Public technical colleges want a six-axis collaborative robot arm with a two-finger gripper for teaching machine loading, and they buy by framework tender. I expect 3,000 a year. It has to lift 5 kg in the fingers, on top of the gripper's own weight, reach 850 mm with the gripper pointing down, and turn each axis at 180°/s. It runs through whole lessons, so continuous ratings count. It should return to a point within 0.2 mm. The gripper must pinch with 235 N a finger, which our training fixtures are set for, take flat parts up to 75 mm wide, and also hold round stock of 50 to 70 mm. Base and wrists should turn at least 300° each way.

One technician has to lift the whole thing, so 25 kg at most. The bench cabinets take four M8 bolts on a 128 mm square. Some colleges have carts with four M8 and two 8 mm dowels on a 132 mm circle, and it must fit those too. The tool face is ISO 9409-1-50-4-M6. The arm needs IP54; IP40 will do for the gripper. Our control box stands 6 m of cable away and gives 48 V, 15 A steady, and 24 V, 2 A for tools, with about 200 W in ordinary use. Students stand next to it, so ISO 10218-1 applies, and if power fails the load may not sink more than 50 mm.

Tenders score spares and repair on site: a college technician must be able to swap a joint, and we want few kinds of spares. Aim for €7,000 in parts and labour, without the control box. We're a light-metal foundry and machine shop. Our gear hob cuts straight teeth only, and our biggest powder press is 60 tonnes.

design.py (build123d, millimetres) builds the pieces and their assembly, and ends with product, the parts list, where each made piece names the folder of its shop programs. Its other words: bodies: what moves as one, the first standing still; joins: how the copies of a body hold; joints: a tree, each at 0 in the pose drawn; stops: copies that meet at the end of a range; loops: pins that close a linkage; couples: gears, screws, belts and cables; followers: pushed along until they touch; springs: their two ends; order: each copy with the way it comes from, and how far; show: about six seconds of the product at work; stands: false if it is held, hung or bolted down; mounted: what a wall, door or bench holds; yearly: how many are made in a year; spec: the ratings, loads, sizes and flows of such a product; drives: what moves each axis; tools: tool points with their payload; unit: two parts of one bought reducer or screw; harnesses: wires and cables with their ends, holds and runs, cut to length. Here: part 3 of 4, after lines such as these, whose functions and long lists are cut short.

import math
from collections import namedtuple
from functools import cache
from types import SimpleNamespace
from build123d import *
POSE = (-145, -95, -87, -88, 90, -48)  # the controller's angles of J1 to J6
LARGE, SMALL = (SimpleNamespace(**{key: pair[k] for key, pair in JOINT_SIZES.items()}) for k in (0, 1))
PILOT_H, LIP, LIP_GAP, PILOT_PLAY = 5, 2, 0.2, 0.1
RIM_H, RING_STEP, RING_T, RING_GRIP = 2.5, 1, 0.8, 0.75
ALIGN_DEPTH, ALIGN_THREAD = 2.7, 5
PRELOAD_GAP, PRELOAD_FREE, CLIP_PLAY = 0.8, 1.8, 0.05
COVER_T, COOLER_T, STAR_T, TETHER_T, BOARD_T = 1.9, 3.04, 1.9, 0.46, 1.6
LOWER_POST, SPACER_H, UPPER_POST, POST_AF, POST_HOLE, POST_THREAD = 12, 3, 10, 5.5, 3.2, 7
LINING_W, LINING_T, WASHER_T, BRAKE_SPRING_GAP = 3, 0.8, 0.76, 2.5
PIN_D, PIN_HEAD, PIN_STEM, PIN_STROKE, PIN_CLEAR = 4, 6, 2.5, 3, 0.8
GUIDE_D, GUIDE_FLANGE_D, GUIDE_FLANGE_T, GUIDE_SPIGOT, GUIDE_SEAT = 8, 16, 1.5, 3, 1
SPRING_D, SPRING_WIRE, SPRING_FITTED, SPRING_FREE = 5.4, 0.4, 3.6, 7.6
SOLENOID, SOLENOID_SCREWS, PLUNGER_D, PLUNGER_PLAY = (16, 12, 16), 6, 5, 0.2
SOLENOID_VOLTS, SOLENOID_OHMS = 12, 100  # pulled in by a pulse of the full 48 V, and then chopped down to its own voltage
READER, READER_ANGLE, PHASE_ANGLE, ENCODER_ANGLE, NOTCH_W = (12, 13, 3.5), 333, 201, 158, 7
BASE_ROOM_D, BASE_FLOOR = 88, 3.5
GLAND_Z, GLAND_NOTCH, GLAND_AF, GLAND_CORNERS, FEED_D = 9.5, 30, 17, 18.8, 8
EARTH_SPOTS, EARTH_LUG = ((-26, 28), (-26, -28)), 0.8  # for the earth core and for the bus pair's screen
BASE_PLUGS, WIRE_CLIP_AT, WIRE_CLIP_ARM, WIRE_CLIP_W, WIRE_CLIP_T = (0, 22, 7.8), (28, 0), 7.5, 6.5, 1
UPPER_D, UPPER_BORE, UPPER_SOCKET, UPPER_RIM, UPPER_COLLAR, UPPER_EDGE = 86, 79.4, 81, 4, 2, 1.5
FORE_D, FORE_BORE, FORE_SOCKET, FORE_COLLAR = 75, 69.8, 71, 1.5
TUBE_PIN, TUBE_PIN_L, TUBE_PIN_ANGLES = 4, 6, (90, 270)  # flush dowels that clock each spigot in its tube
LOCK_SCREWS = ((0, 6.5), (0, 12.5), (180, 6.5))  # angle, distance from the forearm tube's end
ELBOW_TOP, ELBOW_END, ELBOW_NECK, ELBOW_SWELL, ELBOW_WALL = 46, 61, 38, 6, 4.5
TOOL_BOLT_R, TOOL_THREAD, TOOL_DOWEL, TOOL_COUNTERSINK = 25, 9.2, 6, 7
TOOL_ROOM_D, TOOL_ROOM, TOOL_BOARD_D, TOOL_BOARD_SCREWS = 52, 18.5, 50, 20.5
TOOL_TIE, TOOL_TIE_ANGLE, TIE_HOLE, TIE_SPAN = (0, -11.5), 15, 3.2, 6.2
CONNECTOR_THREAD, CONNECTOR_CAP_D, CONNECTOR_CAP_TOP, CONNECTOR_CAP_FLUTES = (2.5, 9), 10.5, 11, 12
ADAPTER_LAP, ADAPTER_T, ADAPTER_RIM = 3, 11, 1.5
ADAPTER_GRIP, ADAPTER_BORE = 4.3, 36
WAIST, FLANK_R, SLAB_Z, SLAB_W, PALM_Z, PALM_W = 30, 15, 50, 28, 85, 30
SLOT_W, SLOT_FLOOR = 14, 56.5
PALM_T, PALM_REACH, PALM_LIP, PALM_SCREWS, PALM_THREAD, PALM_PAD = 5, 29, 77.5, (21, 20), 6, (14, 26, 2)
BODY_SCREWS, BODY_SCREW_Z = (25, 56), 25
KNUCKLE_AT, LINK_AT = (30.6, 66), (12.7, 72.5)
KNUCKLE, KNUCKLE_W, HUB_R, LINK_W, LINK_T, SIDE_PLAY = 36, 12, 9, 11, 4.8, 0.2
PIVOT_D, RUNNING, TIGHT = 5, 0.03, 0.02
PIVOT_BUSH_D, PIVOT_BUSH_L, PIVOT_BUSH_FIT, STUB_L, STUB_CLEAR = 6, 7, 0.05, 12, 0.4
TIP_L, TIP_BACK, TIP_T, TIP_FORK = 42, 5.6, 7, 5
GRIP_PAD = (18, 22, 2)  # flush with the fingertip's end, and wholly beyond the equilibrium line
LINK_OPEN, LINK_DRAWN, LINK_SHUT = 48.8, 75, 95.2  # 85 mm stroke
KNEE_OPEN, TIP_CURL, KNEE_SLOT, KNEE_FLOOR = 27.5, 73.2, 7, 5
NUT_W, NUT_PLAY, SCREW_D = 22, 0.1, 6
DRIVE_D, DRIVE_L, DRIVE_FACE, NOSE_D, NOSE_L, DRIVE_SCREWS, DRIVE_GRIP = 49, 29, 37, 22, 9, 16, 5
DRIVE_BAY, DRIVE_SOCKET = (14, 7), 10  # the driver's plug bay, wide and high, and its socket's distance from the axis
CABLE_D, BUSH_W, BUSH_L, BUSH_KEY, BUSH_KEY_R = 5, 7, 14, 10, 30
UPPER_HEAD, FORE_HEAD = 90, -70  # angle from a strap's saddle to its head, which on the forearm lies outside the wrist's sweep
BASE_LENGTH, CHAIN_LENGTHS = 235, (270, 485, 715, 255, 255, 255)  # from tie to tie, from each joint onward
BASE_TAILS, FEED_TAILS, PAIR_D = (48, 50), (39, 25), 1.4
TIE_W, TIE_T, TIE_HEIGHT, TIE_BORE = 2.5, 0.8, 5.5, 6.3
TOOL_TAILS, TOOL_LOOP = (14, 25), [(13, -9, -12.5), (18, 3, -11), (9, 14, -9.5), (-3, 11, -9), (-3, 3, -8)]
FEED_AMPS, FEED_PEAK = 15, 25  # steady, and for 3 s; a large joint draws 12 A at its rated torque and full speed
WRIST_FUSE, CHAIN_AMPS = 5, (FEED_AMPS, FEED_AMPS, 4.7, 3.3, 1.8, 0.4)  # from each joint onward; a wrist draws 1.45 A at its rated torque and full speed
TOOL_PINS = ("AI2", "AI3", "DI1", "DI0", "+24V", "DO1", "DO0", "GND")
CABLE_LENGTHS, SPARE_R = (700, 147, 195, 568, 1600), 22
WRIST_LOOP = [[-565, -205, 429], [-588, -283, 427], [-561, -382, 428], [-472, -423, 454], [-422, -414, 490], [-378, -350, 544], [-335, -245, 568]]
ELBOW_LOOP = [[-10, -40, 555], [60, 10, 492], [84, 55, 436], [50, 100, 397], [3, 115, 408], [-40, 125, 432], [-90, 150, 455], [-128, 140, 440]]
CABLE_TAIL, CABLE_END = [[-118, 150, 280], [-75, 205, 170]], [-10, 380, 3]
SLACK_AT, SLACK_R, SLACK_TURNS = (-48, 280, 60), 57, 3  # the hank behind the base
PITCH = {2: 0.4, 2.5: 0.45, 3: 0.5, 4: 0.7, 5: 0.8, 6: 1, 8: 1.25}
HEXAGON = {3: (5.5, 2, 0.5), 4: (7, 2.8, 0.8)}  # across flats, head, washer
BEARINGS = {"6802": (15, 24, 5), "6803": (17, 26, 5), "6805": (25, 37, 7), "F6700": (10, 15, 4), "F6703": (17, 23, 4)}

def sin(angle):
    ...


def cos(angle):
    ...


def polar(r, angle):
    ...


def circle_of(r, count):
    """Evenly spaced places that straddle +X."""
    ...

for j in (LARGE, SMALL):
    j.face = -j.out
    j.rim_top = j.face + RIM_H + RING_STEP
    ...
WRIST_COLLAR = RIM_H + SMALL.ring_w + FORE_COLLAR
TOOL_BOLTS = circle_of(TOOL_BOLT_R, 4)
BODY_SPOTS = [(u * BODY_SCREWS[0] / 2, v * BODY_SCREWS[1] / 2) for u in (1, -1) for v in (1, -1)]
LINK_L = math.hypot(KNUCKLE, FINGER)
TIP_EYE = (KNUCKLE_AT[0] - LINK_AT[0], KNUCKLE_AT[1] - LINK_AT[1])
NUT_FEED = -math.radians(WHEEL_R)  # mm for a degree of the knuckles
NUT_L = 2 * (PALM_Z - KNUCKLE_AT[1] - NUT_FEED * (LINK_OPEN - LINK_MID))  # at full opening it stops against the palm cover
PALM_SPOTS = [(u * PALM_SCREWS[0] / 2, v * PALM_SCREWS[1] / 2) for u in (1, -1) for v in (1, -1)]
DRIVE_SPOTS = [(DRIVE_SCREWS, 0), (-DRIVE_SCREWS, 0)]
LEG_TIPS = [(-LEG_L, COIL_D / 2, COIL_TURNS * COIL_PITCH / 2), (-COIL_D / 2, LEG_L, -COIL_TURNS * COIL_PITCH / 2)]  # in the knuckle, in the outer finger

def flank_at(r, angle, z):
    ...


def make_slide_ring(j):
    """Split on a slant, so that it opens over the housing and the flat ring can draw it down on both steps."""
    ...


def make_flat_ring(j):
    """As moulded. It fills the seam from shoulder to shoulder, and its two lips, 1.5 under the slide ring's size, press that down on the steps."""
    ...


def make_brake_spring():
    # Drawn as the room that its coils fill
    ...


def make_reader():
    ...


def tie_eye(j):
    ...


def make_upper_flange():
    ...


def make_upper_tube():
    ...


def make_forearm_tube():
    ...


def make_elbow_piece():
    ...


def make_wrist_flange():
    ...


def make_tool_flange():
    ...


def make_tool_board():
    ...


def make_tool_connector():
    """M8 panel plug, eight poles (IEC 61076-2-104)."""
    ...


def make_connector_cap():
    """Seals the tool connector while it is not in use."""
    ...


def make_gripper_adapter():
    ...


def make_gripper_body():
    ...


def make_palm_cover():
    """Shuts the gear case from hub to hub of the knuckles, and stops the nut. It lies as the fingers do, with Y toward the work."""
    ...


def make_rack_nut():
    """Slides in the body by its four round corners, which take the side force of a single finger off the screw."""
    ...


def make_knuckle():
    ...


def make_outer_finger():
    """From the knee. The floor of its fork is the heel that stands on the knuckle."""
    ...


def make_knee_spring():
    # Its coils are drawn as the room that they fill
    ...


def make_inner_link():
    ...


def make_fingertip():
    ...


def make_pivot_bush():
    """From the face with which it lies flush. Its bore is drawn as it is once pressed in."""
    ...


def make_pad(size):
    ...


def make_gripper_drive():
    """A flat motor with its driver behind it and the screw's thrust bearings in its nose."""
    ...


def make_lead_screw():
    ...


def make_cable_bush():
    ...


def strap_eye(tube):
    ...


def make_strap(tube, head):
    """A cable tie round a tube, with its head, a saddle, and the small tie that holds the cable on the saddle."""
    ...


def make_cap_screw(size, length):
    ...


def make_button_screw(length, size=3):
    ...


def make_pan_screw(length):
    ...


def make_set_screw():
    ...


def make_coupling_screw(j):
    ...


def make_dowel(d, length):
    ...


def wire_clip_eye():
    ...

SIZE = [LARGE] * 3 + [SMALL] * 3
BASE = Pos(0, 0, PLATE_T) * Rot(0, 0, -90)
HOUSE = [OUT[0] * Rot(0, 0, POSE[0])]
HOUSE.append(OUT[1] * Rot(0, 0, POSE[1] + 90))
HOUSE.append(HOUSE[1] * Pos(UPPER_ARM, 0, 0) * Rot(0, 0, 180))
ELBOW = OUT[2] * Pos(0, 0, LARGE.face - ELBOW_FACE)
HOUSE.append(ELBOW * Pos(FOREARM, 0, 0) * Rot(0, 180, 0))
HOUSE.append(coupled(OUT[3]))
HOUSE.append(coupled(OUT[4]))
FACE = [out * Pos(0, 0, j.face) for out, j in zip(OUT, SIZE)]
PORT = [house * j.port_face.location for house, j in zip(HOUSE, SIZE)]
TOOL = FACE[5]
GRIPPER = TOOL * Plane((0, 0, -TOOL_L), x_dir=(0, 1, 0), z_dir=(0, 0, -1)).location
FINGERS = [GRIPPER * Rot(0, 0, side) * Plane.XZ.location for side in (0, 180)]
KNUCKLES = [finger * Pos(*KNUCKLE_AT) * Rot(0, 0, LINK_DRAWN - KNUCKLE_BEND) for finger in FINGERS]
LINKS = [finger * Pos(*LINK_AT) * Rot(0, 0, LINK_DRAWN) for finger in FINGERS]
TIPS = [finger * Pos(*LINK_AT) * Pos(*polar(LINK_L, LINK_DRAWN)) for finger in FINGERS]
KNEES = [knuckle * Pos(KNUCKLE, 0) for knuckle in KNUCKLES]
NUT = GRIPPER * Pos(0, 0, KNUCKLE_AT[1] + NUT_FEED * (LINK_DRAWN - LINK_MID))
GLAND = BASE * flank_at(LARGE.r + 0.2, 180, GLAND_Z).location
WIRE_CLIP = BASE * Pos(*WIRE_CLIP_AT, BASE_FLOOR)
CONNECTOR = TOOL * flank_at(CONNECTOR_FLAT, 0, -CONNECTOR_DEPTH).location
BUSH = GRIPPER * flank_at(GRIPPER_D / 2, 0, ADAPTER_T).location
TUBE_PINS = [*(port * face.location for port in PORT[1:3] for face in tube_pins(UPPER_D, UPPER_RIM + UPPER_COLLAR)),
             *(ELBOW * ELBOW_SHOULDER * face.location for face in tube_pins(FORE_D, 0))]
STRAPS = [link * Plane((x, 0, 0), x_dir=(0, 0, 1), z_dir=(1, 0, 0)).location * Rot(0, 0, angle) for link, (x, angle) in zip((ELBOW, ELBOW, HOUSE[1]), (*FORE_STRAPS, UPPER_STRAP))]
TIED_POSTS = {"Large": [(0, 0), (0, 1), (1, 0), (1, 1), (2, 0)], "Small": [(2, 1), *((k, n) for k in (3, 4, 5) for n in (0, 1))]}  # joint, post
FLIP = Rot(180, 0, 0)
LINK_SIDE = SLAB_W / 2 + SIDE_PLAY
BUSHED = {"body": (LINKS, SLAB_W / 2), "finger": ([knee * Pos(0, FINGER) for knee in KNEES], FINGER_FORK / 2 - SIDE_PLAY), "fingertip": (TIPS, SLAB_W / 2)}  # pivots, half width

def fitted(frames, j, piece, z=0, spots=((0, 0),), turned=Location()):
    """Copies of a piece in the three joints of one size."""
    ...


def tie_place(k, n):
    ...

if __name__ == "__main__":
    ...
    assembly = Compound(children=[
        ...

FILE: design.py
        *[c for j in (LARGE, SMALL) for c in fitted(HOUSE, j, make_brake_spring(), j.cooler + GUIDE_SEAT - SPRING_FITTED, [j.pin_at])],  # Brake spring
        *[c for j in (LARGE, SMALL) for c in fitted(HOUSE, j, make_reader(), j.cooler, [polar(j.reader_r, READER_ANGLE)], Rot(0, 0, READER_ANGLE))],  # Motor encoder reader
        *[c for j in (LARGE, SMALL) for c in fitted(HOUSE, j, make_cap_screw(2, 6), j.cooler - READER[2], j.reader_spots, FLIP)],  # Reader screw
        *[c for j in (LARGE, SMALL) for c in fitted(HOUSE, j, make_cap_screw(2, 4), j.tether + TETHER_T, j.encoder_spots)],  # Encoder screw
        *[c * flank_at(j.r, 0, -ALIGN_DEPTH).location * make_pan_screw(6) for c, j in zip(FACE + PORT[1:4], SIZE + SIZE[1:4])],  # Alignment screw
        *[port * flange for flange in [make_upper_flange()] for port in PORT[1:3]],  # Upper tube flange
        PORT[1] * Pos(0, 0, UPPER_RIM + UPPER_COLLAR) * make_upper_tube(),  # Upper tube-1
        *[port * Pos(x, y, UPPER_RIM) * make_cap_screw(4, 16) for port in PORT[1:3] for x, y in LARGE.coupling_spots],  # Tube flange screw
        ELBOW * make_elbow_piece(),  # Elbow piece-1
        PORT[3] * Pos(0, 0, WRIST_COLLAR) * make_forearm_tube(),  # Forearm tube-1
        *[place * Pos(0, 0, -TUBE_PIN_L) * make_dowel(TUBE_PIN, TUBE_PIN_L) for place in TUBE_PINS],  # Tube pin
        PORT[3] * make_wrist_flange(),  # Wrist flange-1
        *[PORT[3] * flank_at(FORE_D / 2 - 0.1, a, WRIST_COLLAR + z).location * make_set_screw() for a, z in LOCK_SCREWS],  # Lock screw
        *[PORT[3] * Pos(x, y, RIM_H + RING_STEP) * screw for screw in [make_coupling_screw(SMALL)] for x, y in SMALL.coupling_spots],  # Small coupling screw
        PORT[3] * Pos(0, 0, RIM_H + 0.1) * make_slide_ring(SMALL),  # Small slide ring-4
        PORT[3] * Pos(0, 0, RIM_H) * make_flat_ring(SMALL),  # Small flat ring-4
        TOOL * make_tool_flange(),  # Tool flange-1
        TOOL * Pos(0, 0, -TOOL_ROOM) * make_tool_board(),  # Tool board-1
        *[TOOL * Pos(x, y, BOARD_T - TOOL_ROOM) * make_cap_screw(2.5, 6) for x, y in circle_of(TOOL_BOARD_SCREWS, 2)],  # Tool board screw
        CONNECTOR * make_tool_connector(),  # Tool connector-1
        CONNECTOR * make_connector_cap(),  # Connector cap-1
        GRIPPER * make_gripper_adapter(),  # Gripper adapter-1
        GRIPPER * Pos(0, TOOL_BOLT_R, -5) * make_dowel(TOOL_DOWEL, 12),  # Tool dowel-1
        *[GRIPPER * Pos(x, y, ADAPTER_GRIP) * make_button_screw(12, 6) for x, y in TOOL_BOLTS],  # Adapter screw
        GRIPPER * make_gripper_body(),  # Gripper body-1

        *[GRIPPER * Pos(x, y, BODY_SCREW_Z) * make_cap_screw(4, 20) for x, y in BODY_SPOTS],  # Gripper screw
        GRIPPER * Pos(0, 0, DRIVE_FACE) * make_gripper_drive(),  # Gripper motor-1
        GRIPPER * Pos(0, 0, DRIVE_FACE) * make_lead_screw(),  # Lead screw-1
        *[GRIPPER * Pos(x, y, DRIVE_FACE + DRIVE_GRIP) * make_cap_screw(3, 10) for x, y in DRIVE_SPOTS],  # Gripper motor screw
        NUT * make_rack_nut(),  # Rack nut-1
        FINGERS[0] * make_palm_cover(),  # Palm cover-1
        *[GRIPPER * Pos(x, y, PALM_Z + PALM_T) * make_button_screw(10) for x, y in PALM_SPOTS],  # Palm screw
        GRIPPER * Pos(0, 0, PALM_Z + PALM_T) * make_pad(PALM_PAD),  # Palm pad-1
        *[place * make_knuckle() for place in KNUCKLES],  # Knuckle
        *[place * make_outer_finger() for place in KNEES],  # Outer finger
        *[place * make_knee_spring() for place in KNEES],  # Knee spring
        *[place * Pos(0, 0, -10) * make_dowel(PIVOT_D, 20) for place in KNEES],  # Knee pin
        *[place * side * Pos(0, 0, LINK_SIDE) * make_inner_link() for place in LINKS for side in (Location(), FLIP)],  # Inner link
        *[place * side * Pos(0, 0, SLOT_W / 2 + STUB_CLEAR) * make_dowel(PIVOT_D, STUB_L) for place in LINKS for side in (Location(), FLIP)],  # Link stub pin
        *[place * Pos(0, 0, -LINK_SIDE - LINK_T) * make_dowel(PIVOT_D, 38) for place in TIPS],  # Link pin
        *[place * Pos(0, 0, -SLAB_W / 2) * make_dowel(PIVOT_D, SLAB_W) for place in KNUCKLES + [tip * Pos(*TIP_EYE) for tip in TIPS]],  # Knuckle pin
        *[place * make_fingertip() for place in TIPS],  # Fingertip
        *[place * side * Pos(0, 0, half) * make_pivot_bush() for places, half in BUSHED.values() for place in places for side in (Location(), FLIP)],  # Pivot bush
        *[place * Plane((-TIP_BACK, TIP_L - GRIP_PAD[0] / 2, 0), x_dir=(0, 1, 0), z_dir=(-1, 0, 0)).location * make_pad(GRIP_PAD) for place in TIPS],  # Grip pad
        GRIPPER * make_cable_bush(),  # Cable bush-1
        *[place * make_strap(FORE_D, FORE_HEAD) for place in STRAPS[:2]],  # Forearm strap
        STRAPS[2] * make_strap(UPPER_D, UPPER_HEAD),  # Upper arm strap-1
    ])


# The product

AXES = ["base", "shoulder", "elbow", "wrist 1", "wrist 2", "wrist 3"]
LINK_NAMES = ["stand", "turret", "upper arm", "forearm", "wrist 1 link", "wrist 2 link", "tool"]
HOUSE_LINK = [LINK_NAMES[k + (k < 2)] for k in range(6)]
OUT_LINK = [LINK_NAMES[k + (k >= 2)] for k in range(6)]
SIDES = ["left", "right"]
RATIO = 101
GRIP_FORCE = 235  # N at each pad
RATINGS = {"Large": (120, 150), "Small": (14, 28)}  # N m. Through the gear at 75% the motors give 120 and 22; the small gear bears 14 without end
ALLOY, ANODISED, BLACK, GREY = "aluminium 6061-T6", "aluminium", "#17181a anodised", "#6e6f6d paint"


def point(frame, *at):
    return [round(v, 4) for v in (frame * Pos(*at)).position]


def way(frame, x=0, y=0, z=0):
    return [round(v, 6) for v in (frame * Pos(x, y, z)).position - frame.position]


def several(k, name, count):
    """The copies of a sized piece in joint k."""
    return [f"{SIZE[k].name} {name}-{k % 3 * count + n + 1}" for n in range(count)]


def one(k, name):
    return several(k, name, 1)[0]


def common(k, name, large=1, small=None):
    """The copies in joint k of a piece that both sizes share."""
    counts = [large] * 3 + [large if small is None else small] * 3
    return [f"{name}-{sum(counts[:k]) + n + 1}" for n in range(counts[k])]


def tied_post(k, n):
    """The wire tie on joint k's first or second cap post, and that post."""
    tie = next(f"{size} wire tie-{posts.index((k, n)) + 1}" for size, posts in TIED_POSTS.items() if (k, n) in posts)
    return tie, (common(k, "Long cap post", 2, 0)[:1] + common(k, "Short cap post", 2, 3))[n]


def numbered(name, first, last):
    return [f"{name}-{n}" for n in range(first, last + 1)]


def pivot_bushes(where, n):
    """The two bushes of one pivot of finger n."""
    last = 4 * list(BUSHED).index(where) + 2 * n
    return numbered("Pivot bush", last - 1, last)


def made(name, material, finish, **more):
    return {name: {"folder": name.lower().replace(" ", "_"), "material": material, "finish": finish, **more}}


def bought(name, what, finish=None, grams=None, **more):
    return {name: {"bought": what, **({"finish": finish} if finish else {}), **({"grams": grams} if grams else {}), **more}}


def thread(male, d, z0, z1, spots=((0, 0),), pitch=None):
    return [{"male": male, "d": d, "pitch": pitch or PITCH[d], "from": [x, y, z0], "to": [x, y, z1]} for x, y in spots]


def post_piece(name, length, stud):
    return bought(name, f"hexagon standoff M3 x {length}, male-female, stud {stud}", "nickel", material="brass C360",
                  threads=thread(True, 3, 0, -stud) + thread(False, 3, length, length - POST_THREAD))


def joint_pieces(j, size, torques, motor, gear_grams, motor_grams):
    n, m = j.name, j.screw
    gear = f"high-torque strain wave reducer size {size}, {RATIO}:1, hat type, with crossed roller bearing, " + "{} N m on average, {} at peak, {} in an emergency".format(*torques)
    encoder = f"hollow-shaft magnetic absolute encoder, push-on clip hub {j.axle_d}, 18 bit SSI, 5 V"
    pieces = [
        made(f"{n} housing", "aluminium A356", GREY),  # T6, like the elbow piece: the threads see 57 MPa of shear and yield at 107
        made(f"{n} cap", "PC-ABS", "#9fc6d9 plastic"),
        made(f"{n} gasket", "foam", "black rubber"),
        made(f"{n} slide ring", "PTFE", "grey plastic", flexible=True),
        made(f"{n} flat ring", "rubber NBR", "black rubber"),
        made(f"{n} output flange", "aluminium 7075-T6", ANODISED),
        made(f"{n} axle", "stainless steel 303", "stainless steel"),
        made(f"{n} end plate", ALLOY, "aluminium"),
        made(f"{n} motor shaft", "alloy steel 42CrMo4", "steel"),
        made(f"{n} motor cover", "aluminium 5052-H32", "aluminium"),
        made(f"{n} brake hub", "alloy steel 42CrMo4", "blackened steel"),
        made(f"{n} star wheel", "steel C45", "blackened steel"),
        made(f"{n} pressure washer", "stainless spring steel 301", "stainless steel"),
        made(f"{n} cooling plate", "aluminium 5052-H32", "aluminium"),
        made(f"{n} thermal pad", "silicone", "grey rubber"),
        made(f"{n} drive board", "FR4", "#14181c plastic"),
        made(f"{n} slotted plate", "stainless steel 304", "stainless steel"),
        bought(f"{n} coupling screw", f"hexagon screw with captive washer M{m} x {j.coupling_screw_l}, A2 (ISO 10644)", "stainless steel", material="stainless steel 304",
               threads=thread(True, m, 0, HEXAGON[m][2] - j.coupling_screw_l)),
        bought(f"{n} flange screw", f"ISO4762 M{m}x{j.spline_screws[2]}"),
        bought(f"{n} gear screw", f"ISO4762 M{m}x{j.gear_screws[2]}"),
        bought(f"{n} grommet", f"push-in cable grommet {j.axle_bore}", "black rubber", material="TPE"),
        bought(f"{n} wire tie", f"cable tie {TIE_W} x 100, heat stabilised, as a cable clip", "black plastic", material="PA6"),
        bought(f"{n} toothed ring", gear, "steel", gear_grams[0]),
        bought(f"{n} roller bearing inner ring", gear, "steel", gear_grams[1], threads=thread(False, m, j.race, j.race + 0.6 * j.race_w, j.spline_spots)),
        bought(f"{n} roller bearing outer ring", gear, "steel", gear_grams[2]),
        bought(f"{n} flexspline", gear, "blackened steel", gear_grams[3]),
        bought(f"{n} wave generator", gear, "steel", gear_grams[4]),
        bought(f"{n} output seal", f"radial shaft seal {j.spline_d} x {j.seal[0]} x {j.seal[1]} NBR", "black rubber", material="rubber NBR"),
        bought(f"{n} O-ring", f"ORING {j.brim_d}x1"),
        bought(f"{n} preload washer", f"wave spring washer for bearing {j.front_bearing}, free height {PRELOAD_FREE}, {j.preload} N at {PRELOAD_GAP}", "blackened steel", 1, material="spring steel"),
        bought(f"{n} friction spring", f"nested wave spring washer, bore {j.clutch_bore:g}, free height 4, {j.brake_force} N at {BRAKE_SPRING_GAP}", "blackened steel", 2, material="spring steel"),
        bought(f"{n} friction washer", f"slip clutch friction washer {j.clutch_bore:g} x {2 * (j.sleeve_r + LINING_W):g} x {LINING_T}, organic lining, 0.35 dry", "#4a3b2e plastic", material="bakelite"),
        bought(f"{n} retaining ring", f"retaining ring (circlip) DIN 471, {2 * j.sleeve_r:g} x {j.brake_clip.t}", "blackened steel", material="spring steel", flexible=True),
        *(bought(f"{n} {seat} clip", f"spiral retaining ring for {seat} {d} x {clip.t}, groove to DIN {standard}", "blackened steel", material="spring steel", flexible=True)
          for seat, d, clip, standard in zip(("shaft", "bore"), BEARINGS[j.rear_bearing], (j.shaft_clip, j.bore_clip), (471, 472))),
        bought(f"{n} stator", motor, "steel", motor_grams[0]),
        bought(f"{n} coil ends", motor, "copper", motor_grams[1]),
        bought(f"{n} rotor", motor, "nickel", motor_grams[2]),
        bought(f"{n} encoder disc", f"reflective optical code disc {2 * j.disc_r} mm", "chrome", material="stainless steel 304"),
        bought(f"{n} output encoder", encoder, "black plastic", j.encoder_d / 4, threads=thread(False, 2, 0, -4.1, j.encoder_spots)),
        bought(f"{n} encoder ring", encoder, "steel", j.axle_d / 3),
    ]
    # The lips of the two shaft bearings shut the gear's grease room toward the motor, the brake and the axle.
    for side in ("inner", "outer"):
        pieces += [bought(f"{n} {place} bearing {side} ring", f"ball bearing {kind}-2RS{play}, two contact lip seals", "steel", material="bearing steel 100Cr6")
                   for place, kind, play in (("front", j.front_bearing, ""), ("rear", j.rear_bearing, " C4"), ("axle", j.axle_bearing, ""))]
    return pieces


SOLENOID_NAME = f"open-frame pull solenoid {SOLENOID_VOLTS} V, {SOLENOID_OHMS} ohm, {PIN_STROKE} mm stroke, 4 N held, 1.4 N at the start on a 50 ms pulse of 48 V"
GRIPPER_MOTOR = ("flat brushless servo motor 49 x 29 with lead screw 6 x 1, 2 kN thrust bearings and RS-485 driver on a JST XA socket, 24 V 2 A, 2200 rpm unloaded, "
                 "0.35 N m, 0.75 at peak (7.2 A in 0.88 ohm, 46 W)")
PIECES = [
    made("Mounting plate", ALLOY, "#deded8 paint"),
    made("Base", ALLOY, ANODISED),
    *joint_pieces(LARGE, 25, (140, 204, 369), "frameless servo motor 85 x 16, 48 V, 1.6 N m at 12 A, 0.14 ohm, 3500 rpm unloaded", (170, 330, 400, 100, 190), (270, 40, 215)),
    *joint_pieces(SMALL, 14, (14, 36, 70), "frameless servo motor 50 x 13, 48 V, 0.3 N m at 2.5 A, 1.3 ohm, 3800 rpm unloaded", (45, 90, 160, 30, 35), (90, 12, 32)),
    made("Brake pin", "stainless steel 420", "stainless steel"),
    made("Pin guide", "phosphor bronze", "bronze"),
    made("Brake spring", "stainless steel 304", "stainless steel"),
    *[made(name, ALLOY, ANODISED) for name in ("Upper tube flange", "Upper tube", "Forearm tube", "Wrist flange", "Tool flange")],
    made("Elbow piece", "aluminium A356", GREY),
    made("Tool board", "FR4", "#14181c plastic"),
    *[made(name, ALLOY, BLACK) for name in ("Gripper adapter", "Gripper body", "Palm cover")],
    *[made(name, "aluminium 7075-T6", BLACK) for name in ("Outer finger", "Inner link", "Fingertip")],
    made("Knuckle", "sintered steel", "blackened steel"),
    made("Rack nut", "phosphor bronze", "bronze", threads=thread(False, SCREW_D, -NUT_L / 2, NUT_L / 2)),
    made("Knee spring", "spring steel", "blackened steel"),
    *[made(name, "rubber NBR", "black rubber") for name in ("Grip pad", "Palm pad")],
    post_piece("Lower post", LOWER_POST, 8), post_piece("Board post", UPPER_POST, 12), post_piece("Short cap post", 10, 6), post_piece("Long cap post", 20, 6),
    bought("Board spacer", f"spacer sleeve {POST_HOLE} x 6 x {SPACER_H}", "nickel", material="brass C360"),
    bought("Brake solenoid", SOLENOID_NAME, "zinc steel", 13, threads=thread(False, 2, 0, 4, [(SOLENOID_SCREWS, 0), (-SOLENOID_SCREWS, 0)])),
    bought("Solenoid plunger", SOLENOID_NAME, "steel", 1.5),
    bought("Motor encoder reader", "reflective optical encoder module ABZ, 5 V, with leads", "black plastic", 1.5),
    bought("Tool connector", "M8 panel plug, 8 poles, with leads", "nickel", 6, threads=thread(True, 8, 0, -6, pitch=0.5) + thread(True, 8, 1.2, CONNECTOR_THREAD[1], pitch=1)),
    bought("Gripper motor", GRIPPER_MOTOR, "steel", 200, threads=thread(False, 3, 0, -6, DRIVE_SPOTS)),
    bought("Lead screw", GRIPPER_MOTOR, "steel", 14, threads=thread(True, SCREW_D, NOSE_L, PALM_Z - 1 - DRIVE_FACE)),
    bought("Cable bush", f"keyed strain relief bush, moulded on the gripper's {CABLE_D} mm plug-in cable", "black rubber", material="TPE"),
    *[bought(name, "cable tie 4.8 x 300 with saddle and cable clip", "black plastic", material="PA6") for name in ("Forearm strap", "Upper arm strap")],
    bought("Cable gland", f"cable gland M12 x 1.5, wide range, for cables of 5 to {FEED_D} mm, IP68", "black plastic", material="PA6", threads=thread(True, 12, 0, -8, pitch=1.5)),
    bought("Wire clip", f"P-clip for a bundle of {LARGE.bundle} mm, M3", "black plastic", material="PA6"),
    bought("Connector cap", "protective screw cap for an M8 plug", "#e4e6ea plastic", material="PA6", threads=thread(False, 8, *CONNECTOR_THREAD, pitch=1)),
    bought("Pivot bush", f"dry-running polymer plain bearing {PIVOT_D} x {PIVOT_BUSH_D} x {PIVOT_BUSH_L}, 80 MPa, for an H7 seat", "#4a4c4e plastic", material="PA6-GF30"),
    *[bought(name, f"pan head screw M3 x {length}, T10, A2 (ISO 14583)", "stainless steel", material="stainless steel 304", threads=thread(True, 3, 0, -length))
      for name, length in (("Cap screw", 8), ("Alignment screw", 6))],
    *[bought(name, what, "stainless steel") for name, what in {
        "Base dowel": "ISO2338 8x16", "Base bolt": "ISO4762 M8x20", "Earth screw": "ISO7380 M3x4", "Clip screw": "ISO7380 M3x4",
        "Solenoid screw": "ISO4762 M2x8", "Reader screw": "ISO4762 M2x6", "Encoder screw": "ISO4762 M2x4",
        "Tube flange screw": "ISO4762 M4x16", "Lock screw": "ISO4026 M3x6", "Tool board screw": "ISO4762 M2.5x6", "Tool dowel": "ISO2338 6x12",
        "Tube pin": "ISO2338 4x6", "Link stub pin": "ISO2338 5x12", "Link pin": "ISO2338 5x38", "Knuckle pin": "ISO2338 5x28", "Knee pin": "ISO2338 5x20"}.items()],
    *[bought(name, what, "blackened steel") for name, what in {
        "Adapter screw": "ISO7380 M6x12", "Gripper screw": "ISO4762 M4x20", "Gripper motor screw": "ISO4762 M3x10", "Palm screw": "ISO7380 M3x10"}.items()],
]


def put(copies, frame, side, travel, **more):
    """A step: the copies come from +Z or -Z of the frame."""
    return {"put": [copies] if isinstance(copies, str) else copies, "from": way(frame, z=side), "travel": travel, **more}


def group(name, first, *steps):
    return {"group": name, "steps": [{"put": [first]}, *steps]}


def joint_of(k):
    """Joint k's copies by what carries them, its joins, and the steps that build it."""
    j, h, axis = SIZE[k], HOUSE[k], AXES[k]

    def own(*names):
        return [one(k, name) for name in names]

    def bearing(name):
        return own(f"{name} bearing inner ring", f"{name} bearing outer ring")

    coils, linings, grommets = ([one(k, name), f"{j.name} {name}-{k % 3 + 4}"] for name in ("coil ends", "friction washer", "grommet"))
    stator = [one(k, "stator"), *coils]
    gear_screws, flange_screws = several(k, "gear screw", j.gear_screws[1]), several(k, "flange screw", j.spline_screws[1])
    lower, spacers, upper, cap_screws = (common(k, name, 4, 3) for name in ("Lower post", "Board spacer", "Board post", "Cap screw"))
    cap_posts = common(k, "Short cap post", 2, 3) + common(k, "Long cap post", 2, 0)
    solenoid, plunger, pin, guide, spring, reader = (common(k, name)[0] for name in ("Brake solenoid", "Solenoid plunger", "Brake pin", "Pin guide", "Brake spring", "Motor encoder reader"))
    solenoid_screws, reader_screws, encoder_screws = (common(k, name, 2) for name in ("Solenoid screw", "Reader screw", "Encoder screw"))
    ties = dict(tied_post(k, n) for n in (0, 1))
    return SimpleNamespace(
        fixed=[*own("housing", "cap", "gasket", "slide ring", "flat ring", "roller bearing outer ring", "flexspline", "output seal", "O-ring", "end plate",
                    "rear bearing outer ring", "bore clip", "motor cover", "cooling plate", "axle bearing outer ring", "thermal pad", "drive board", "output encoder", "slotted plate"),
               *stator, *gear_screws, *lower, *spacers, *upper, *cap_posts, *ties, *cap_screws, solenoid, guide, spring, reader, *solenoid_screws, *reader_screws, *encoder_screws],
        output=[*own("output flange", "axle", "toothed ring", "roller bearing inner ring", "preload washer", "front bearing outer ring",
                     "axle bearing inner ring", "encoder ring"), *grommets, *flange_screws, *several(k, "coupling screw", 10), f"Alignment screw-{k + 1}"],
        rotor=own("motor shaft", "wave generator", "rotor", "front bearing inner ring", "rear bearing inner ring", "shaft clip", "brake hub", "friction spring",
                  "pressure washer", "retaining ring", "encoder disc") + linings,
        brake=[pin, plunger],
        # The axle bearing is only a push fit on the axle, so that the cooling plate lifts off with it
        joins=[[pin, plunger, "glue"], *([*pair, "clamp"] for pair in ties.items()),
               *([grommet, one(k, "axle"), "press"] for grommet in grommets), *([*own(a, b), how] for a, b, how in [
            ("stator", "housing", "press"), ("rotor", "motor shaft", "glue"), ("wave generator", "motor shaft", "press"), ("axle", "output flange", "press"),
            ("front bearing inner ring", "motor shaft", "press"), ("rear bearing inner ring", "motor shaft", "press"), ("rear bearing outer ring", "end plate", "press"),
            ("axle bearing outer ring", "cooling plate", "press"), ("axle bearing inner ring", "axle", "press"), ("output seal", "roller bearing outer ring", "press"),
            ("brake hub", "motor shaft", "press"), ("retaining ring", "brake hub", "snap"), ("encoder disc", "brake hub", "glue"), ("encoder ring", "axle", "clamp"),
            ("bore clip", "end plate", "snap"), ("shaft clip", "motor shaft", "snap"), ("thermal pad", "cooling plate", "glue")])],
        steps=[
            group(f"{axis} gear", one(k, "end plate"), put(bearing("rear"), h, -1, 20), put(own("bore clip"), h, -1, 20),
                  put(own("motor shaft"), h, -1, 70), put(own("shaft clip"), h, 1, 50), put(own("O-ring"), h, -1, 50),
                  put(own("flexspline", "roller bearing outer ring", "roller bearing inner ring", "toothed ring", "wave generator"), h, -1, 50),
                  put(own("output seal"), h, -1, 30), put(bearing("front"), h, -1, 20), put(own("rotor"), h, 1, 50)),
            group(f"{axis} output", one(k, "output flange"), put(own("axle"), h, -1, 125), put(own("preload washer"), h, 1, 120)),
            group(f"{axis} cooler", one(k, "cooling plate"), put(bearing("axle"), h, 1, 15), put([solenoid, plunger], h, 1, 15), put(guide, h, -1, 15),
                  put(solenoid_screws, h, -1, 20), put(spring, h, -1, 15), put(pin, h, -1, 25), put(reader, h, -1, 15), put(reader_screws, h, -1, 15), put(own("thermal pad"), h, 1, 25)),
            group(f"{axis} clutch", one(k, "brake hub"),
                  *(put(copy, h, -1, 15) for copy in (linings[1], one(k, "star wheel"), linings[0], *own("pressure washer", "friction spring", "retaining ring")))),
            # The clutch is pressed on while the shaft's gear end is still open and stands on the anvil, so no ball takes the force.
            group(axis, one(k, "housing"), put(stator, h, -1, 80), put(f"@{axis} gear", h, -1, 90), put(gear_screws, h, -1, 60),
                  put(own("motor cover"), h, 1, 65), put(lower, h, 1, 65), put(f"@{axis} clutch", h, 1, 60), put(own("encoder disc"), h, 1, 60),
                  put(f"@{axis} output", h, -1, 120), put(flange_screws, h, -1, 40), put(grommets[1], h, -1, 10),
                  put(f"@{axis} cooler", h, 1, 60), put(spacers, h, 1, 50), put(own("drive board"), h, 1, 50), put(upper, h, 1, 50),
                  put(own("output encoder", "encoder ring"), h, 1, 40), put(own("slotted plate"), h, 1, 30), put(encoder_screws, h, 1, 30),
                  put(cap_posts, h, 1, 35), {"put": list(ties), "in_place": "tied"}, put(grommets[0], h, 1, 30))],
        closing=[put(own("gasket"), h, 1, 60), put(own("cap"), h, 1, 60), put(cap_screws, h, 1, 20)])


def coupling(what, face, j, side, ring_number, screw_number):
    """Screw heads through the keyholes, a twist home, the ten screws tightened through the seam, the alignment screw, then the split slide ring and the flat ring.

    At 3.0 and 1.7 kN a screw and a friction of 0.15, the faces alone carry 225 and 78 N m.
    """
    spanner = "torque spanner with a thin open jaw, {} across flats, {} thick, {} wide, tips {} past the screw's axis".format(HEXAGON[j.screw][0], *j.spanner_jaw)
    tighten = {"screws": numbered(f"{j.name} coupling screw", 10 * ring_number - 9, 10 * ring_number), "crosswise_newton_metres": list(j.coupling_torque), "special_tool": spanner}
    return [put(what, face, side, 25, turn={"at": point(face), "axis": way(face, z=1), "angle": -side * j.twist}, then_tighten=tighten),
            put(f"Alignment screw-{screw_number}", face * Rot(0, 90, 0), 1, 10),
            *({"put": [f"{j.name} {name}-{ring_number}"], "in_place": "opened"} for name in ("slide ring", "flat ring"))]


def port_screws(k):
    return put(several(k, "coupling screw", 10), FACE[k], 1, 20)


def tube_screws(k):
    """Each comes in from the side, between the upper tube's two flanges."""
    return [{"put": [f"Tube flange screw-{n}"], "path": [way(PORT[k], z=20), way(PORT[k], x, y)]} for n, (x, y) in enumerate(LARGE.coupling_spots, 10 * k - 9)]


def pin_steps(first, last):
    return [put(f"Tube pin-{n}", TUBE_PINS[n - 1], 1, 10) for n in range(first, last + 1)]


def hinge(name, on, moves, frame, side=1, **more):
    return {"name": name, "type": "hinge", "on": on, "moves": moves, "at": point(frame), "axis": way(frame, z=side), **more}


JOINTS = [joint_of(k) for k in range(6)]
JOINTS[0].steps[-1]["steps"].append(port_screws(1))
JOINTS[3].steps[-1]["steps"].append(put(numbered("Small coupling screw", 31, 40), PORT[3], 1, 20))
JOINTS[4].steps[-1]["steps"].append(port_screws(3))
JOINTS[5].steps[-1]["steps"].append(port_screws(4))

BODIES = {name: [] for name in LINK_NAMES}
BODIES["stand"] += ["Mounting plate-1", "Base-1"]
BODIES["upper arm"] += ["Upper tube-1", *numbered("Upper tube flange", 1, 2), *numbered("Tube flange screw", 1, 20), *numbered("Alignment screw", 7, 8),
                        *numbered("Tube pin", 1, 4), "Upper arm strap-1"]
BODIES["forearm"] += ["Elbow piece-1", "Forearm tube-1", "Wrist flange-1", *numbered("Lock screw", 1, 3), *numbered("Small coupling screw", 31, 40), "Alignment screw-9",
                      "Small slide ring-4", "Small flat ring-4", *numbered("Tube pin", 5, 6), *numbered("Forearm strap", 1, 2)]
BODIES["tool"] += ["Tool flange-1", "Tool board-1", *numbered("Tool board screw", 1, 2), "Tool connector-1", "Gripper adapter-1", "Tool dowel-1", *numbered("Adapter screw", 1, 4),
                   "Gripper body-1", *numbered("Gripper screw", 1, 4), "Gripper motor-1", *numbered("Gripper motor screw", 1, 2), *numbered("Knuckle pin", 1, 2), "Cable bush-1",
                   "Palm cover-1", *numbered("Palm screw", 1, 4), "Palm pad-1", "Connector cap-1", *pivot_bushes("body", 1), *pivot_bushes("body", 2)]
for k, joint in enumerate(JOINTS):
    BODIES[HOUSE_LINK[k]] += joint.fixed
    BODIES[OUT_LINK[k]] += joint.output
    BODIES[f"{AXES[k]} rotor"] = joint.rotor
    BODIES[f"{AXES[k]} star wheel"] = [one(k, "star wheel")]
    BODIES[f"{AXES[k]} brake"] = joint.brake
BODIES |= {"lead screw": ["Lead screw-1"], "rack nut": ["Rack nut-1"]}
for n, side in enumerate(SIDES, 1):
    BODIES[f"{side} knuckle"] = [f"Knuckle-{n}", f"Knee spring-{n}"]
    BODIES[f"{side} finger"] = [f"Outer finger-{n}", f"Knee pin-{n}", *pivot_bushes("finger", n)]
    BODIES[f"{side} link"] = [*numbered("Inner link", 2 * n - 1, 2 * n), *numbered("Link stub pin", 2 * n - 1, 2 * n), f"Link pin-{n}"]
    BODIES[f"{side} fingertip"] = [f"Fingertip-{n}", f"Grip pad-{n}", f"Knuckle pin-{n + 2}", *pivot_bushes("fingertip", n)]


def bush_steps(where, n):
    return [put(bush, FINGERS[n - 1], side, 15) for bush, side in zip(pivot_bushes(where, n), (1, -1))]


def finger_steps(n):
    """Under the bench press, with the far side of each pivot on the anvil."""
    finger, knee, side = FINGERS[n - 1], KNEES[n - 1], SIDES[n - 1]
    return [put(f"Knee spring-{n}", knee * Rot(0, 90, 0), 1, 20),
            group(f"{side} finger", f"Outer finger-{n}", *bush_steps("finger", n)),
            put(f"@{side} finger", knee * Rot(-90, 0, 0), 1, 20), put(f"Knee pin-{n}", finger, 1, 30),
            group(f"{side} fingertip", f"Fingertip-{n}", *bush_steps("fingertip", n)),
            put(f"@{side} fingertip", GRIPPER, 1, 30), put(f"Knuckle pin-{n + 2}", finger, 1, 35),
            group(f"{side} front link", f"Inner link-{2 * n - 1}", put([f"Link stub pin-{2 * n - 1}", f"Link pin-{n}"], finger, -1, 15)),
            group(f"{side} rear link", f"Inner link-{2 * n}", put(f"Link stub pin-{2 * n}", finger, 1, 15)),
            put(f"@{side} front link", finger, 1, 45), put(f"@{side} rear link", finger, -1, 15), put(f"Grip pad-{n}", GRIPPER, 1, 45)]


ORDER = [
    {"put": ["Mounting plate-1"]}, put(numbered("Base dowel", 1, 2), BASE, 1, 20),
    group("foot", "Base-1", put("Cable gland-1", GLAND, 1, 50), put(numbered("Earth screw", 1, 2), BASE, 1, 30), put("Wire clip-1", BASE, 1, 30), put("Clip screw-1", BASE, 1, 30)),
    put("@foot", BASE, 1, 20), put(numbered("Base bolt", 1, 4), BASE, 1, 40), port_screws(0),
    *JOINTS[0].steps, *coupling("@base", FACE[0], LARGE, 1, 1, 1),
    *JOINTS[1].steps, *coupling("@shoulder", FACE[1], LARGE, 1, 2, 2),
    group("upper tube", "Upper tube-1", put("Upper tube flange-1", PORT[1], -1, 25), put("Upper tube flange-2", PORT[2], -1, 25), *pin_steps(1, 4)),
    put("@upper tube", PORT[1], 1, 20), *tube_screws(1), put("Alignment screw-7", HOUSE[1], 1, 12),
    *JOINTS[2].steps, put("@elbow", PORT[2], -1, 20), *tube_screws(2), put("Alignment screw-8", HOUSE[2], 1, 12),
    group("forearm", "Elbow piece-1", port_screws(2), put("Forearm tube-1", PORT[3], -1, 25), put("Wrist flange-1", PORT[3], -1, 25),
          put(numbered("Lock screw", 1, 2), HOUSE[3], 1, 10), put("Lock screw-3", HOUSE[3], -1, 10), *pin_steps(5, 6)),
    *coupling("@forearm", FACE[2], LARGE, -1, 3, 3),
    *JOINTS[3].steps, *coupling("@wrist 1", PORT[3], SMALL, -1, 4, 9),
    *JOINTS[4].steps, *coupling("@wrist 2", FACE[3], SMALL, -1, 1, 4),
    *JOINTS[5].steps, *coupling("@wrist 3", FACE[4], SMALL, -1, 2, 5),
    group("tool flange", "Tool flange-1", put("Tool board-1", TOOL, 1, 25), put(numbered("Tool board screw", 1, 2), TOOL, 1, 30), put("Tool connector-1", CONNECTOR, 1, 15), port_screws(5)),
    *coupling("@tool flange", FACE[5], SMALL, -1, 3, 6),
    *(step for joint in JOINTS for step in joint.closing), put("Connector cap-1", CONNECTOR, 1, 15),
    group("adapter", "Gripper adapter-1", put("Tool dowel-1", GRIPPER, -1, 20)),
    put("@adapter", GRIPPER, 1, 20), put(numbered("Adapter screw", 1, 4), GRIPPER, 1, 25),
    group("gearing", "Rack nut-1", *(put(f"Knuckle-{n}", finger * Rot(0, 90, 0), 1, 10) for n, finger in enumerate(FINGERS, 1))),
    # The gripper is built and tried on the bench, and goes on the wrist whole. Its motor draws the nut down into the case, with both knuckles in mesh.
    group("gripper", "Gripper body-1", *bush_steps("body", 1), *bush_steps("body", 2),
          put(["Gripper motor-1", "Lead screw-1"], GRIPPER, -1, 80), put("Cable bush-1", GRIPPER, -1, 10),
          put(numbered("Gripper motor screw", 1, 2), GRIPPER, 1, 60), put("@gearing", GRIPPER, 1, 40), put(numbered("Knuckle pin", 1, 2), FINGERS[0], 1, 35),
          put("Palm cover-1", GRIPPER, 1, 20), put(numbered("Palm screw", 1, 4), GRIPPER, 1, 20), put("Palm pad-1", GRIPPER, 1, 20), *finger_steps(1), *finger_steps(2)),
    put("@gripper", GRIPPER, 1, 20), put(numbered("Gripper screw", 1, 4), GRIPPER, 1, 40),
    {"put": [*numbered("Forearm strap", 1, 2), "Upper arm strap-1"], "in_place": "tied"},
]

# Rails: 48 V, 4.2 A in a usual program, 15 A steady and 25 A for 3 s (two large joints at their rating), from the control box through the base cable and on from
# board to board. The cable's 0.096 ohm lose 3% at 15 A and 5% at 25 A (45.6 V at the base); the box slows any move that would ask for more.
# It trips over a steady 15 A, which the 2.5 mm2 and AWG16 PTFE pairs bear. The wrists (AWG22, 6 A plugs) hang on the elbow's outlet J9 behind a 5 A fuse,
# each brake behind 500 mA and the tool board behind 1 A.
# Each drive board steps down to 12 V (gate drivers) and 5 V (encoders), and makes 3.3 V from that. Its bridge feeds the motor at J5, two transistors in series
# the brake at J8, and its two processors both read the motor encoder at J6 and the output encoder at J7. They keep the count of whole turns in flash.
# At a stop the box slows the arm, its resistor taking the motors' energy, and then cuts the rail. Under 41 V, which is more than a coasting motor gives back,
# or without the second processor's permit, each board cuts its gate drivers and drops its brake in by hardware.
# One RS-485 pair joins all boards and ends on the tool board, which gives 24 V, 0.6 A and six signals to the tool connector.
# The gripper takes 24 V, 2 A and its own RS-485 from the box by the outside cable.

def socket(k, ref, **more):
    blades = {"by": "spade 4.8", "out": way(HOUSE[k], z=1)} if SIZE[k] is LARGE and ref in ("J1", "J2") else {}
    return {"board": one(k, "drive board"), "ref": ref, **blades, **more}


def lead(copy, frame, pitch):
    """Wires that leave a unit along the frame's Z, side by side along its Y."""
    return {"on": copy, "by": "lead", "at": point(frame), "out": way(frame, z=1), "row": way(frame, y=1), "pitch": pitch}


def harness(name, after, first, length, points, last, wires):
    return {"name": name, "after": after, "ends": {"a": first, "b": last}, "runs": [["a", length, *points, "b"]],
            "wires": [[net, f"a.{n}", f"b.{n}", kind, amps] for n, (net, kind, amps) in enumerate(wires, 1)]}


def signals(*cores):
    return [(net, f"AWG30 PTFE {colour}", 0.05) for net, colour in (("+5V", "red"), ("GND", "black"), *cores)]


def joint_leads(k):
    """Motor, brake and encoder leads of one joint."""
    j, h, axis, posts = SIZE[k], HOUSE[k], AXES[k], common(k, "Board post", 4, 3)[0]
    gauge = "AWG16 PTFE" if j is LARGE else "AWG22 PTFE"
    phases, reader, (x, y) = polar(j.notch_r + 3, PHASE_ANGLE), polar(j.notch_r + 3, READER_ANGLE), j.sockets["J5"]
    coils = h * Rot(0, 0, PHASE_ANGLE) * Pos(j.phase_r + 0.3, 0, j.iron_top + j.coil_ends) * Rot(0, 20, 0)
    solenoid = h * Pos(-SOLENOID_SCREWS, -j.star_r - 2, j.cooler_top + SOLENOID[2])
    return [
        harness(f"{axis} motor", posts, lead(f"{j.name} coil ends-{k % 3 + 4}", coils, j.r / 24), j.leads[0],
                [point(h, *phases, j.cooler - 2), point(h, *phases, j.tether), point(h, (phases[0] + x) / 2, (phases[1] + y) / 2, j.loft - 3)],
                socket(k, "J5", fitted_in_place=True), [(net, f"{gauge} {colour}", j.amps) for net, colour in zip("UVW", ("yellow", "blue", "white"))]),
        harness(f"{axis} brake", posts, lead(f"Brake solenoid-{k + 1}", solenoid, 1), j.leads[1], [], socket(k, "J8"),
                [(net, "AWG28 PTFE blue", SOLENOID_VOLTS / SOLENOID_OHMS) for net in ("+48V_BRAKE", "BRAKE")]),
        harness(f"{axis} motor encoder", posts, lead(f"Motor encoder reader-{k + 1}", h * flank_at(j.reader_r + READER[0] / 2, READER_ANGLE, j.cooler - 2.5).location, 0.8),
                j.leads[2], [point(h, *reader, j.cooler_top)], socket(k, "J6"), signals(("ENC_A", "green"), ("ENC_B", "yellow"), ("ENC_Z", "white"))),
        harness(f"{axis} output encoder", one(k, "output encoder"), lead(one(k, "output encoder"), h * flank_at(j.encoder_d / 2, ENCODER_ANGLE, j.tether - 4.5).location, 0.8),
                j.leads[3], [], socket(k, "J7"), signals(("SSI_CLK", "green"), ("SSI_DATA", "yellow")))]


def twisted(*via):
    return {"via": list(via), "cover": "twisted"}


def post_tie(k, n):
    """The cable tie on a joint's first or second cap post, which keeps twist and pull off the plugs."""
    eye = tie_place(k, n) * tie_eye(LARGE if (k, n) in TIED_POSTS["Large"] else SMALL).location
    return {"by": tied_post(k, n)[0], "at": point(eye), "along": way(eye, z=1)}


def by_axle(k, power="J2"):
    """Sockets, tie and way of the wires that go in a slack half turn over the slotted plate and down the hollow axle."""
    j, h = SIZE[k], HOUSE[k]
    loop = [point(h, *polar(share * j.post_r, j.post_angles[1] + angle), j.loft + rise) for share, angle, rise in j.loft_turn]
    return SimpleNamespace(power=socket(k, power), bus=socket(k, "J4"), tie=post_tie(k, 1), tails=[j.tails[power], j.tails["J4"]],
                           way=[*loop, point(h, 0, 0, j.axle_end), point(h, 0, 0, j.face)])


def by_port(k):
    """The same for those that go down through the notches and out by the port's window."""
    j, h = SIZE[k], HOUSE[k]
    return SimpleNamespace(power=socket(k, "J1"), bus=socket(k, "J3"), tie=post_tie(k, 0), tails=[j.tails["J1"], j.tails["J3"]],
                           way=[point(h, j.wire_r - 1, 2, j.tether - 3), point(h, j.wire_r, 0, j.cooler), point(h, j.port - PILOT_H - 4, 0, 4)])


def by_tool():
    place = TOOL * Pos(*TOOL_TIE, BOARD_T + 2.5 - TOOL_ROOM) * Rot(0, 0, TOOL_TIE_ANGLE)
    power, bus = ({"board": "Tool board-1", "ref": ref} for ref in ("J1", "J2"))
    return SimpleNamespace(power=power, bus=bus, tie={"tie": "Tool board-1", "at": point(place), "along": way(place, x=1)}, tails=TOOL_TAILS,
                           way=[point(TOOL, *spot) for spot in TOOL_LOOP])


def wire_set(name, after, a, b, length, plus, amps, between=()):
    """Power and bus across one joint. From tie to tie two extra-fine-stranded PTFE wires and the bus's twisted pair lie loose, so that each twists over its whole length."""
    gauge = "AWG16" if amps > WRIST_FUSE else "AWG22"
    return {"name": name, "after": after,
            "ends": {"power a": a.power, "bus a": a.bus, "power b": b.power, "bus b": b.bus},
            "holds": {"tie a": a.tie, "tie b": b.tie},
            "runs": [twisted("power a", a.tails[0], "tie a"), ["bus a", a.tails[1], "tie a"], ["tie a", length, *a.way, *between, *b.way[::-1], "tie b"],
                     twisted("tie b", b.tails[0], "power b"), ["tie b", b.tails[1], "bus b"]],
            "wires": [[net, f"power a.{n}", f"power b.{n}", f"{gauge} PTFE flex {colour}", amps] for n, (net, colour) in enumerate(((plus, "red"), ("GND", "black")), 1)],
            "cables": [{"kind": "2x0.08 thin-wall PTFE flex twisted pair for robot torsion, no jacket", "d": PAIR_D, "from": "bus a", "to": "bus b",
                        "cores": [[net, str(n), str(n), colour, 0.05] for n, (net, colour) in enumerate(BUS, 1)]}]}


def plugged_after(step, side):
    side.power, side.bus, side.tie = (part | {"after": step} for part in (side.power, side.bus, side.tie))
    return side


def base_plugs(out, mate, **more):
    """One half of the two plug pairs in the base."""
    x, y, z = BASE_PLUGS
    return [{"on": "Base-1", "by": kind, "at": point(BASE, x, side * y, z), "out": way(BASE, x=out), "row": way(BASE, y=1), "mates": mate.format(name), **more}
            for name, kind, side in (("power", "XT60", 1), ("bus", "JST SM 2", -1))]


def by_base():
    eye = WIRE_CLIP * wire_clip_eye().location
    power, bus = base_plugs(1, "base cable.{}")
    return SimpleNamespace(power=power, bus=bus, tie={"by": "Wire clip-1", "at": point(eye), "along": way(eye, z=1)}, tails=BASE_TAILS, way=[point(eye, 0, 0, -12)])

def chain():
    """The wire sets from the base to the tool."""
    yield wire_set("foot to base", "Wire clip-1", by_base(), plugged_after("@base", by_axle(0)), BASE_LENGTH, "+48V", FEED_AMPS)
    links = [(by_port(0), by_axle(1)), (by_port(1), by_port(2)), (by_axle(2, "J9"), by_port(3)), (by_axle(3), by_port(4)), (by_axle(4), by_port(5)),
             (plugged_after("@tool flange", by_axle(5)), by_tool())]
    for k, (a, b) in enumerate(links):
        a.power |= {"fitted_in_place": True} if k > 2 else {}
        plus, bend = {2: "+48V_WRISTS>+48V", 5: "+48V>+48V_WRISTS"}.get(k, "+48V"), [point(ELBOW, 15, 0, 15), point(ELBOW, ELBOW_END, 0, 0)] * (k == 2)
        yield wire_set(f"{AXES[k]} to {[*AXES, 'tool'][k + 1]}", "Tool connector-1" if k == 5 else f"@{AXES[k + 1]}", a, b, CHAIN_LENGTHS[k], plus, CHAIN_AMPS[k], bend)


def base_cable():
    """6 m, with thin-walled cores in a PUR jacket. The bus is a 120 ohm twisted pair under its own screen, which is earthed in the box and in the base."""
    # Drawn as far as just outside the gland
    cores = [("+48V", "power.1", 2.5, "red", FEED_AMPS), ("GND", "power.2", 2.5, "black", FEED_AMPS), ("PE", "earth.1", 2.5, "green-yellow", 0),
             *((net, f"bus.{n}", 0.14, colour, 0.05) for n, (net, colour) in enumerate(BUS, 1)), ("SCREEN", "screen.1", 0.25, "grey", 0)]
    rings = {name: {"on": f"Earth screw-{n}", "by": "ring M3", "at": point(BASE, x, y, BASE_FLOOR), "out": way(BASE, y=-math.copysign(1, y)), "row": way(BASE, z=1)}
             for n, (name, (x, y)) in enumerate(zip(("earth", "screen"), EARTH_SPOTS), 1)}
    (power, bus), (to_plug, to_ring) = base_plugs(-1, "foot to base.{} a", fitted_in_place=True), FEED_TAILS
    return {
        "name": "base cable", "after": "Cable gland-1",
        "ends": {"box": {"by": "open", "at": point(GLAND, 0, 0, 112), "out": way(GLAND, z=-1)},
                 "strip": {"by": "strip", "at": point(GLAND, 0, 0, -18), "along": way(GLAND, z=-1)}, "power": power, "bus": bus, **rings},
        "holds": {"gland": {"by": "Cable gland-1", "at": point(GLAND, 0, 0, 12), "along": way(GLAND, z=1)}},
        "runs": [["box", 100, "gland", 30, "strip"], *(["strip", to_ring, name] for name in rings), ["strip", to_plug, "power"], twisted("strip", to_plug, "bus")],
        "cables": [{"kind": "3x2.5 + screened twisted pair 0.14 robot cable", "d": FEED_D, "from": "box", "to": "strip",
                    "cores": [[net, str(n), str(n), f"{colour} {mm2} mm2", amps] for n, (net, _, mm2, colour, amps) in enumerate(cores, 1)]}],
        "wires": [[net, f"strip.{n}", to, f"{mm2} mm2 PTFE {colour}", amps] for n, (net, to, mm2, colour, amps) in enumerate(cores, 1)]}


def gripper_cable():
    """A wear part that plugs into the motor, strapped along the outside: a loop at the wrist, a spare turn on the forearm, a loop at the elbow, and slack for shoulder and base.

    The wrist loop keeps its 38 mm radius within 90 degrees each way of this pose on all three wrists. It does not follow the bare arm's whole range: near
    the wrists' ends it is drawn taut and kinks on under 7 mm. The user straps it for the task, and sets the controller's joint limits to suit.
    """
    # It goes on to the box, and is drawn as far as the cabinet's rear edge
    holds = {f"strap {n}": {"by": copy, "at": point(frame, strap_eye(tube), 0, 0), "along": way(frame, z=1), "after": copy}
             for n, (copy, frame, tube) in enumerate(zip(("Forearm strap-1", "Forearm strap-2", "Upper arm strap-1"), STRAPS, (FORE_D, FORE_D, UPPER_D)), 1)}
    lying, last = (FORE_D + CABLE_D) / 2 + 0.2, {"after": "Upper arm strap-1"}
    holds["tape"] = {"by": "tape", "on": "Forearm tube-1", "at": point(STRAPS[1], lying, 0, 3 * SPARE_R), "along": way(STRAPS[1], z=1), **last}  # for the spare turn
    holds["bush"] = {"by": "Cable bush-1", "at": point(BUSH, 0, 0, 10), "along": way(BUSH, z=1), "after": "Cable bush-1"}
    coil = [point(STRAPS[1], lying + a / 45, SPARE_R * (cos(a) - 1), SPARE_R * (2.5 - a / 360 - sin(a))) for a in range(0, 361, 45)]
    slack = [point(Pos(SLACK_AT), a / 30, *polar(SLACK_R, 270 + a)) for a in range(-45, 360 * SLACK_TURNS + 1, 45)]
    wrist, forearm, spare, elbow, tail = CABLE_LENGTHS
    return {
        "name": "gripper cable", "after": "Gripper motor-1",
        "ends": {"motor": {"on": "Gripper motor-1", "by": "JST XA 4", "at": point(GRIPPER, DRIVE_SOCKET, 0, ADAPTER_T), "out": way(GRIPPER, x=1), "row": way(GRIPPER, y=1)},
                 "box": {"by": "open", "at": CABLE_END, "out": [0, -1, 0], **last}},
        "holds": holds,
        "runs": [["motor", 34, "bush", wrist, *WRIST_LOOP, "strap 1", forearm, "tape", spare, *coil, "strap 2", elbow, *ELBOW_LOOP,
                  "strap 3", tail, *CABLE_TAIL, *slack, "box"]],
        "cables": [{"kind": "2x0.5 + twisted pair 0.14 robot cable", "d": CABLE_D, "from": "motor", "to": "box",
                    "cores": [["+24V", "1", "1", "red 0.5 mm2", 2], ["0V", "2", "2", "black 0.5 mm2", 2],
                              ["GRIP_A", "3", "3", "white 0.14 mm2", 0.05], ["GRIP_B", "4", "4", "green 0.14 mm2", 0.05]]}]}


BUS = [("BUS_A", "white"), ("BUS_B", "black")]
TOOL_LEADS = [(net, f"AWG28 PTFE {colour}", 0.6 if net in ("+24V", "GND") else 0.1) for net, colour in
              zip(TOOL_PINS, ("white", "brown", "green", "yellow", "grey", "pink", "blue", "red"))]
HARNESSES = [*(leads for k in range(6) for leads in joint_leads(k)), base_cable(), *chain(),
             harness("tool connector", "Tool connector-1", lead("Tool connector-1", CONNECTOR * Pos(0, 0, -6) * FLIP, 0.8), 17, [],
                     {"board": "Tool board-1", "ref": "J3", "fitted_in_place": True}, TOOL_LEADS), gripper_cable()]

GRIP_RANGE = [LINK_OPEN - LINK_DRAWN, LINK_SHUT - LINK_DRAWN]
NUT_RANGE = [NUT_FEED * angle for angle in GRIP_RANGE[::-1]]
GRIP_Z = LINK_AT[1] + LINK_L * sin(LINK_DRAWN) + TIP_L - GRIP_PAD[0] / 2
product = {
    "name": "Six-axis collaborative arm, 5 kg, with two-finger gripper",
    "yearly": 3000,
    "pieces": {name: piece for entry in PIECES for name, piece in entry.items()},
    "bodies": BODIES,
    "joins": [
        *(join for joint in JOINTS for join in joint.joins),
        *([dowel, "Mounting plate-1", "press"] for dowel in numbered("Base dowel", 1, 2)),
        # Each tube butts on its spigot's shoulder, which sets the link's length; pins or lock screws set its axes parallel; the epoxy is good for 1800 N m.
        *([flange, "Upper tube-1", "glue"] for flange in numbered("Upper tube flange", 1, 2)),
        *([end, "Forearm tube-1", "glue"] for end in ("Elbow piece-1", "Wrist flange-1")),
        *([f"Tube pin-{2 * n - side}", spigot, "press"] for n, spigot in enumerate((*numbered("Upper tube flange", 1, 2), "Elbow piece-1"), 1) for side in (0, 1)),
        ["Tool dowel-1", "Gripper adapter-1", "press"], ["Palm pad-1", "Palm cover-1", "glue"],
        *(join for n in (1, 2) for join in (
            [f"Knee pin-{n}", f"Outer finger-{n}", "press"], [f"Knuckle pin-{n}", "Gripper body-1", "press"], [f"Knuckle pin-{n + 2}", f"Fingertip-{n}", "press"],
            [f"Grip pad-{n}", f"Fingertip-{n}", "glue"])),
        *([bush, seat, "press"] for n in (1, 2) for where, seat in zip(BUSHED, ("Gripper body-1", f"Outer finger-{n}", f"Fingertip-{n}")) for bush in pivot_bushes(where, n)),
        *([pin, f"Inner link-{n}", "press"] for n in (1, 2, 3, 4) for pin in (f"Link stub pin-{n}", f"Link pin-{(n + 1) // 2}")),
        *([strap, "Forearm tube-1", "clamp"] for strap in numbered("Forearm strap", 1, 2)), ["Upper arm strap-1", "Upper tube-1", "clamp"],
    ],
    "joints": [
        # The controller's ranges. The arm meets itself beyond about 160 degrees of the elbow, and its plate with the shoulder below level.
        *(hinge(AXES[k], LINK_NAMES[k], LINK_NAMES[k + 1], HOUSE[k] * Pos(0, 0, SIZE[k].race), 1 if k < 3 else -1, range=[-360 - POSE[k], 360 - POSE[k]]) for k in range(6)),
        *(hinge(f"{AXES[k]} rotor", HOUSE_LINK[k], f"{AXES[k]} rotor", HOUSE[k], 1 if k == 2 else -1) for k in range(6)),
        *(hinge(f"{axis} brake slip", f"{axis} rotor", f"{axis} star wheel", HOUSE[k] * Pos(0, 0, SIZE[k].star), holds_by=[one(k, "friction washer"), one(k, "star wheel")])
          for k, axis in enumerate(AXES)),
        *({"name": f"{AXES[k]} brake", "type": "slide", "on": HOUSE_LINK[k], "moves": f"{AXES[k]} brake", "at": point(HOUSE[k], *j.pin_at, j.cooler),
           "axis": way(HOUSE[k], z=-1), "range": [0, PIN_STROKE]} for k, j in enumerate(SIZE)),
        hinge("grip", "tool", "left knuckle", KNUCKLES[0], range=GRIP_RANGE),
        {"name": "rack nut", "type": "slide", "on": "tool", "moves": "rack nut", "at": point(NUT), "axis": way(NUT, z=1), "range": NUT_RANGE},
        hinge("lead screw", "tool", "lead screw", GRIPPER * Pos(0, 0, DRIVE_FACE)),
        hinge("right knuckle", "tool", "right knuckle", KNUCKLES[1]),
        *(hinge(f"{side} link", "tool", f"{side} link", link) for side, link in zip(SIDES, LINKS)),
        *(hinge(f"{side} knee", f"{side} knuckle", f"{side} finger", knee, -1, range=[0, KNEE_OPEN]) for side, knee in zip(SIDES, KNEES)),
        *(hinge(f"{side} fingertip", f"{side} finger", f"{side} fingertip", tip * Pos(*TIP_EYE)) for side, tip in zip(SIDES, TIPS)),
    ],
    "stops": [
        *({"joint": f"{axis} brake", "at": at, "between": [f"Solenoid plunger-{n}", f"Brake solenoid-{n}"]} for n, axis in enumerate(AXES, 1) for at in (0, PIN_STROKE)),
        {"joint": "grip", "at": GRIP_RANGE[0], "between": ["Rack nut-1", "Palm cover-1"]},
        {"joint": "grip", "at": GRIP_RANGE[1], "between": ["Grip pad-1", "Grip pad-2"]},
        *({"joint": f"{side} {joint}", "at": at, "between": [f"Outer finger-{n}", f"{other}-{n}"]}
          for n, side in enumerate(SIDES, 1) for joint, at, other in (("knee", 0, "Knuckle"), ("fingertip", TIP_CURL, "Fingertip"))),
    ],
    "loops": [{"between": [f"{side} fingertip", f"{side} link"], "at": point(tip), "axis": way(tip, z=1)} for side, tip in zip(SIDES, TIPS)],
    "couples": [
        *({"follows": f"{axis} rotor", "drive": axis, "ratio": RATIO, "between": [one(k, "wave generator"), one(k, "flexspline" if k < 2 else "toothed ring")], "unit": True}
          for k, axis in enumerate(AXES)),
        {"follows": "rack nut", "drive": "grip", "ratio": NUT_FEED, "between": ["Rack nut-1", "Knuckle-1"]},
        {"follows": "right knuckle", "drive": "rack nut", "ratio": 1 / NUT_FEED, "between": ["Knuckle-2", "Rack nut-1"]},
        {"follows": "lead screw", "drive": "rack nut", "ratio": -360 / PITCH[SCREW_D], "between": ["Lead screw-1", "Rack nut-1"]},
    ],
    "followers": [{"joint": f"{side} knee", "between": [f"Outer finger-{n}", f"Knuckle-{n}"], "toward": -1} for n, side in enumerate(SIDES, 1)],
    "springs": [
        *({"copy": f"Brake spring-{k + 1}", "from": [HOUSE_LINK[k], point(HOUSE[k], *j.pin_at, j.cooler + GUIDE_SEAT)],
           "to": [f"{AXES[k]} brake", point(HOUSE[k], *j.pin_at, j.cooler + GUIDE_SEAT - SPRING_FITTED)]} for k, j in enumerate(SIZE)),
        *({"copy": f"Knee spring-{n}", "from": [f"{side} knuckle", point(knee, *LEG_TIPS[0])], "to": [f"{side} finger", point(knee, *LEG_TIPS[1])]}
          for n, (side, knee) in enumerate(zip(SIDES, KNEES), 1)),
    ],
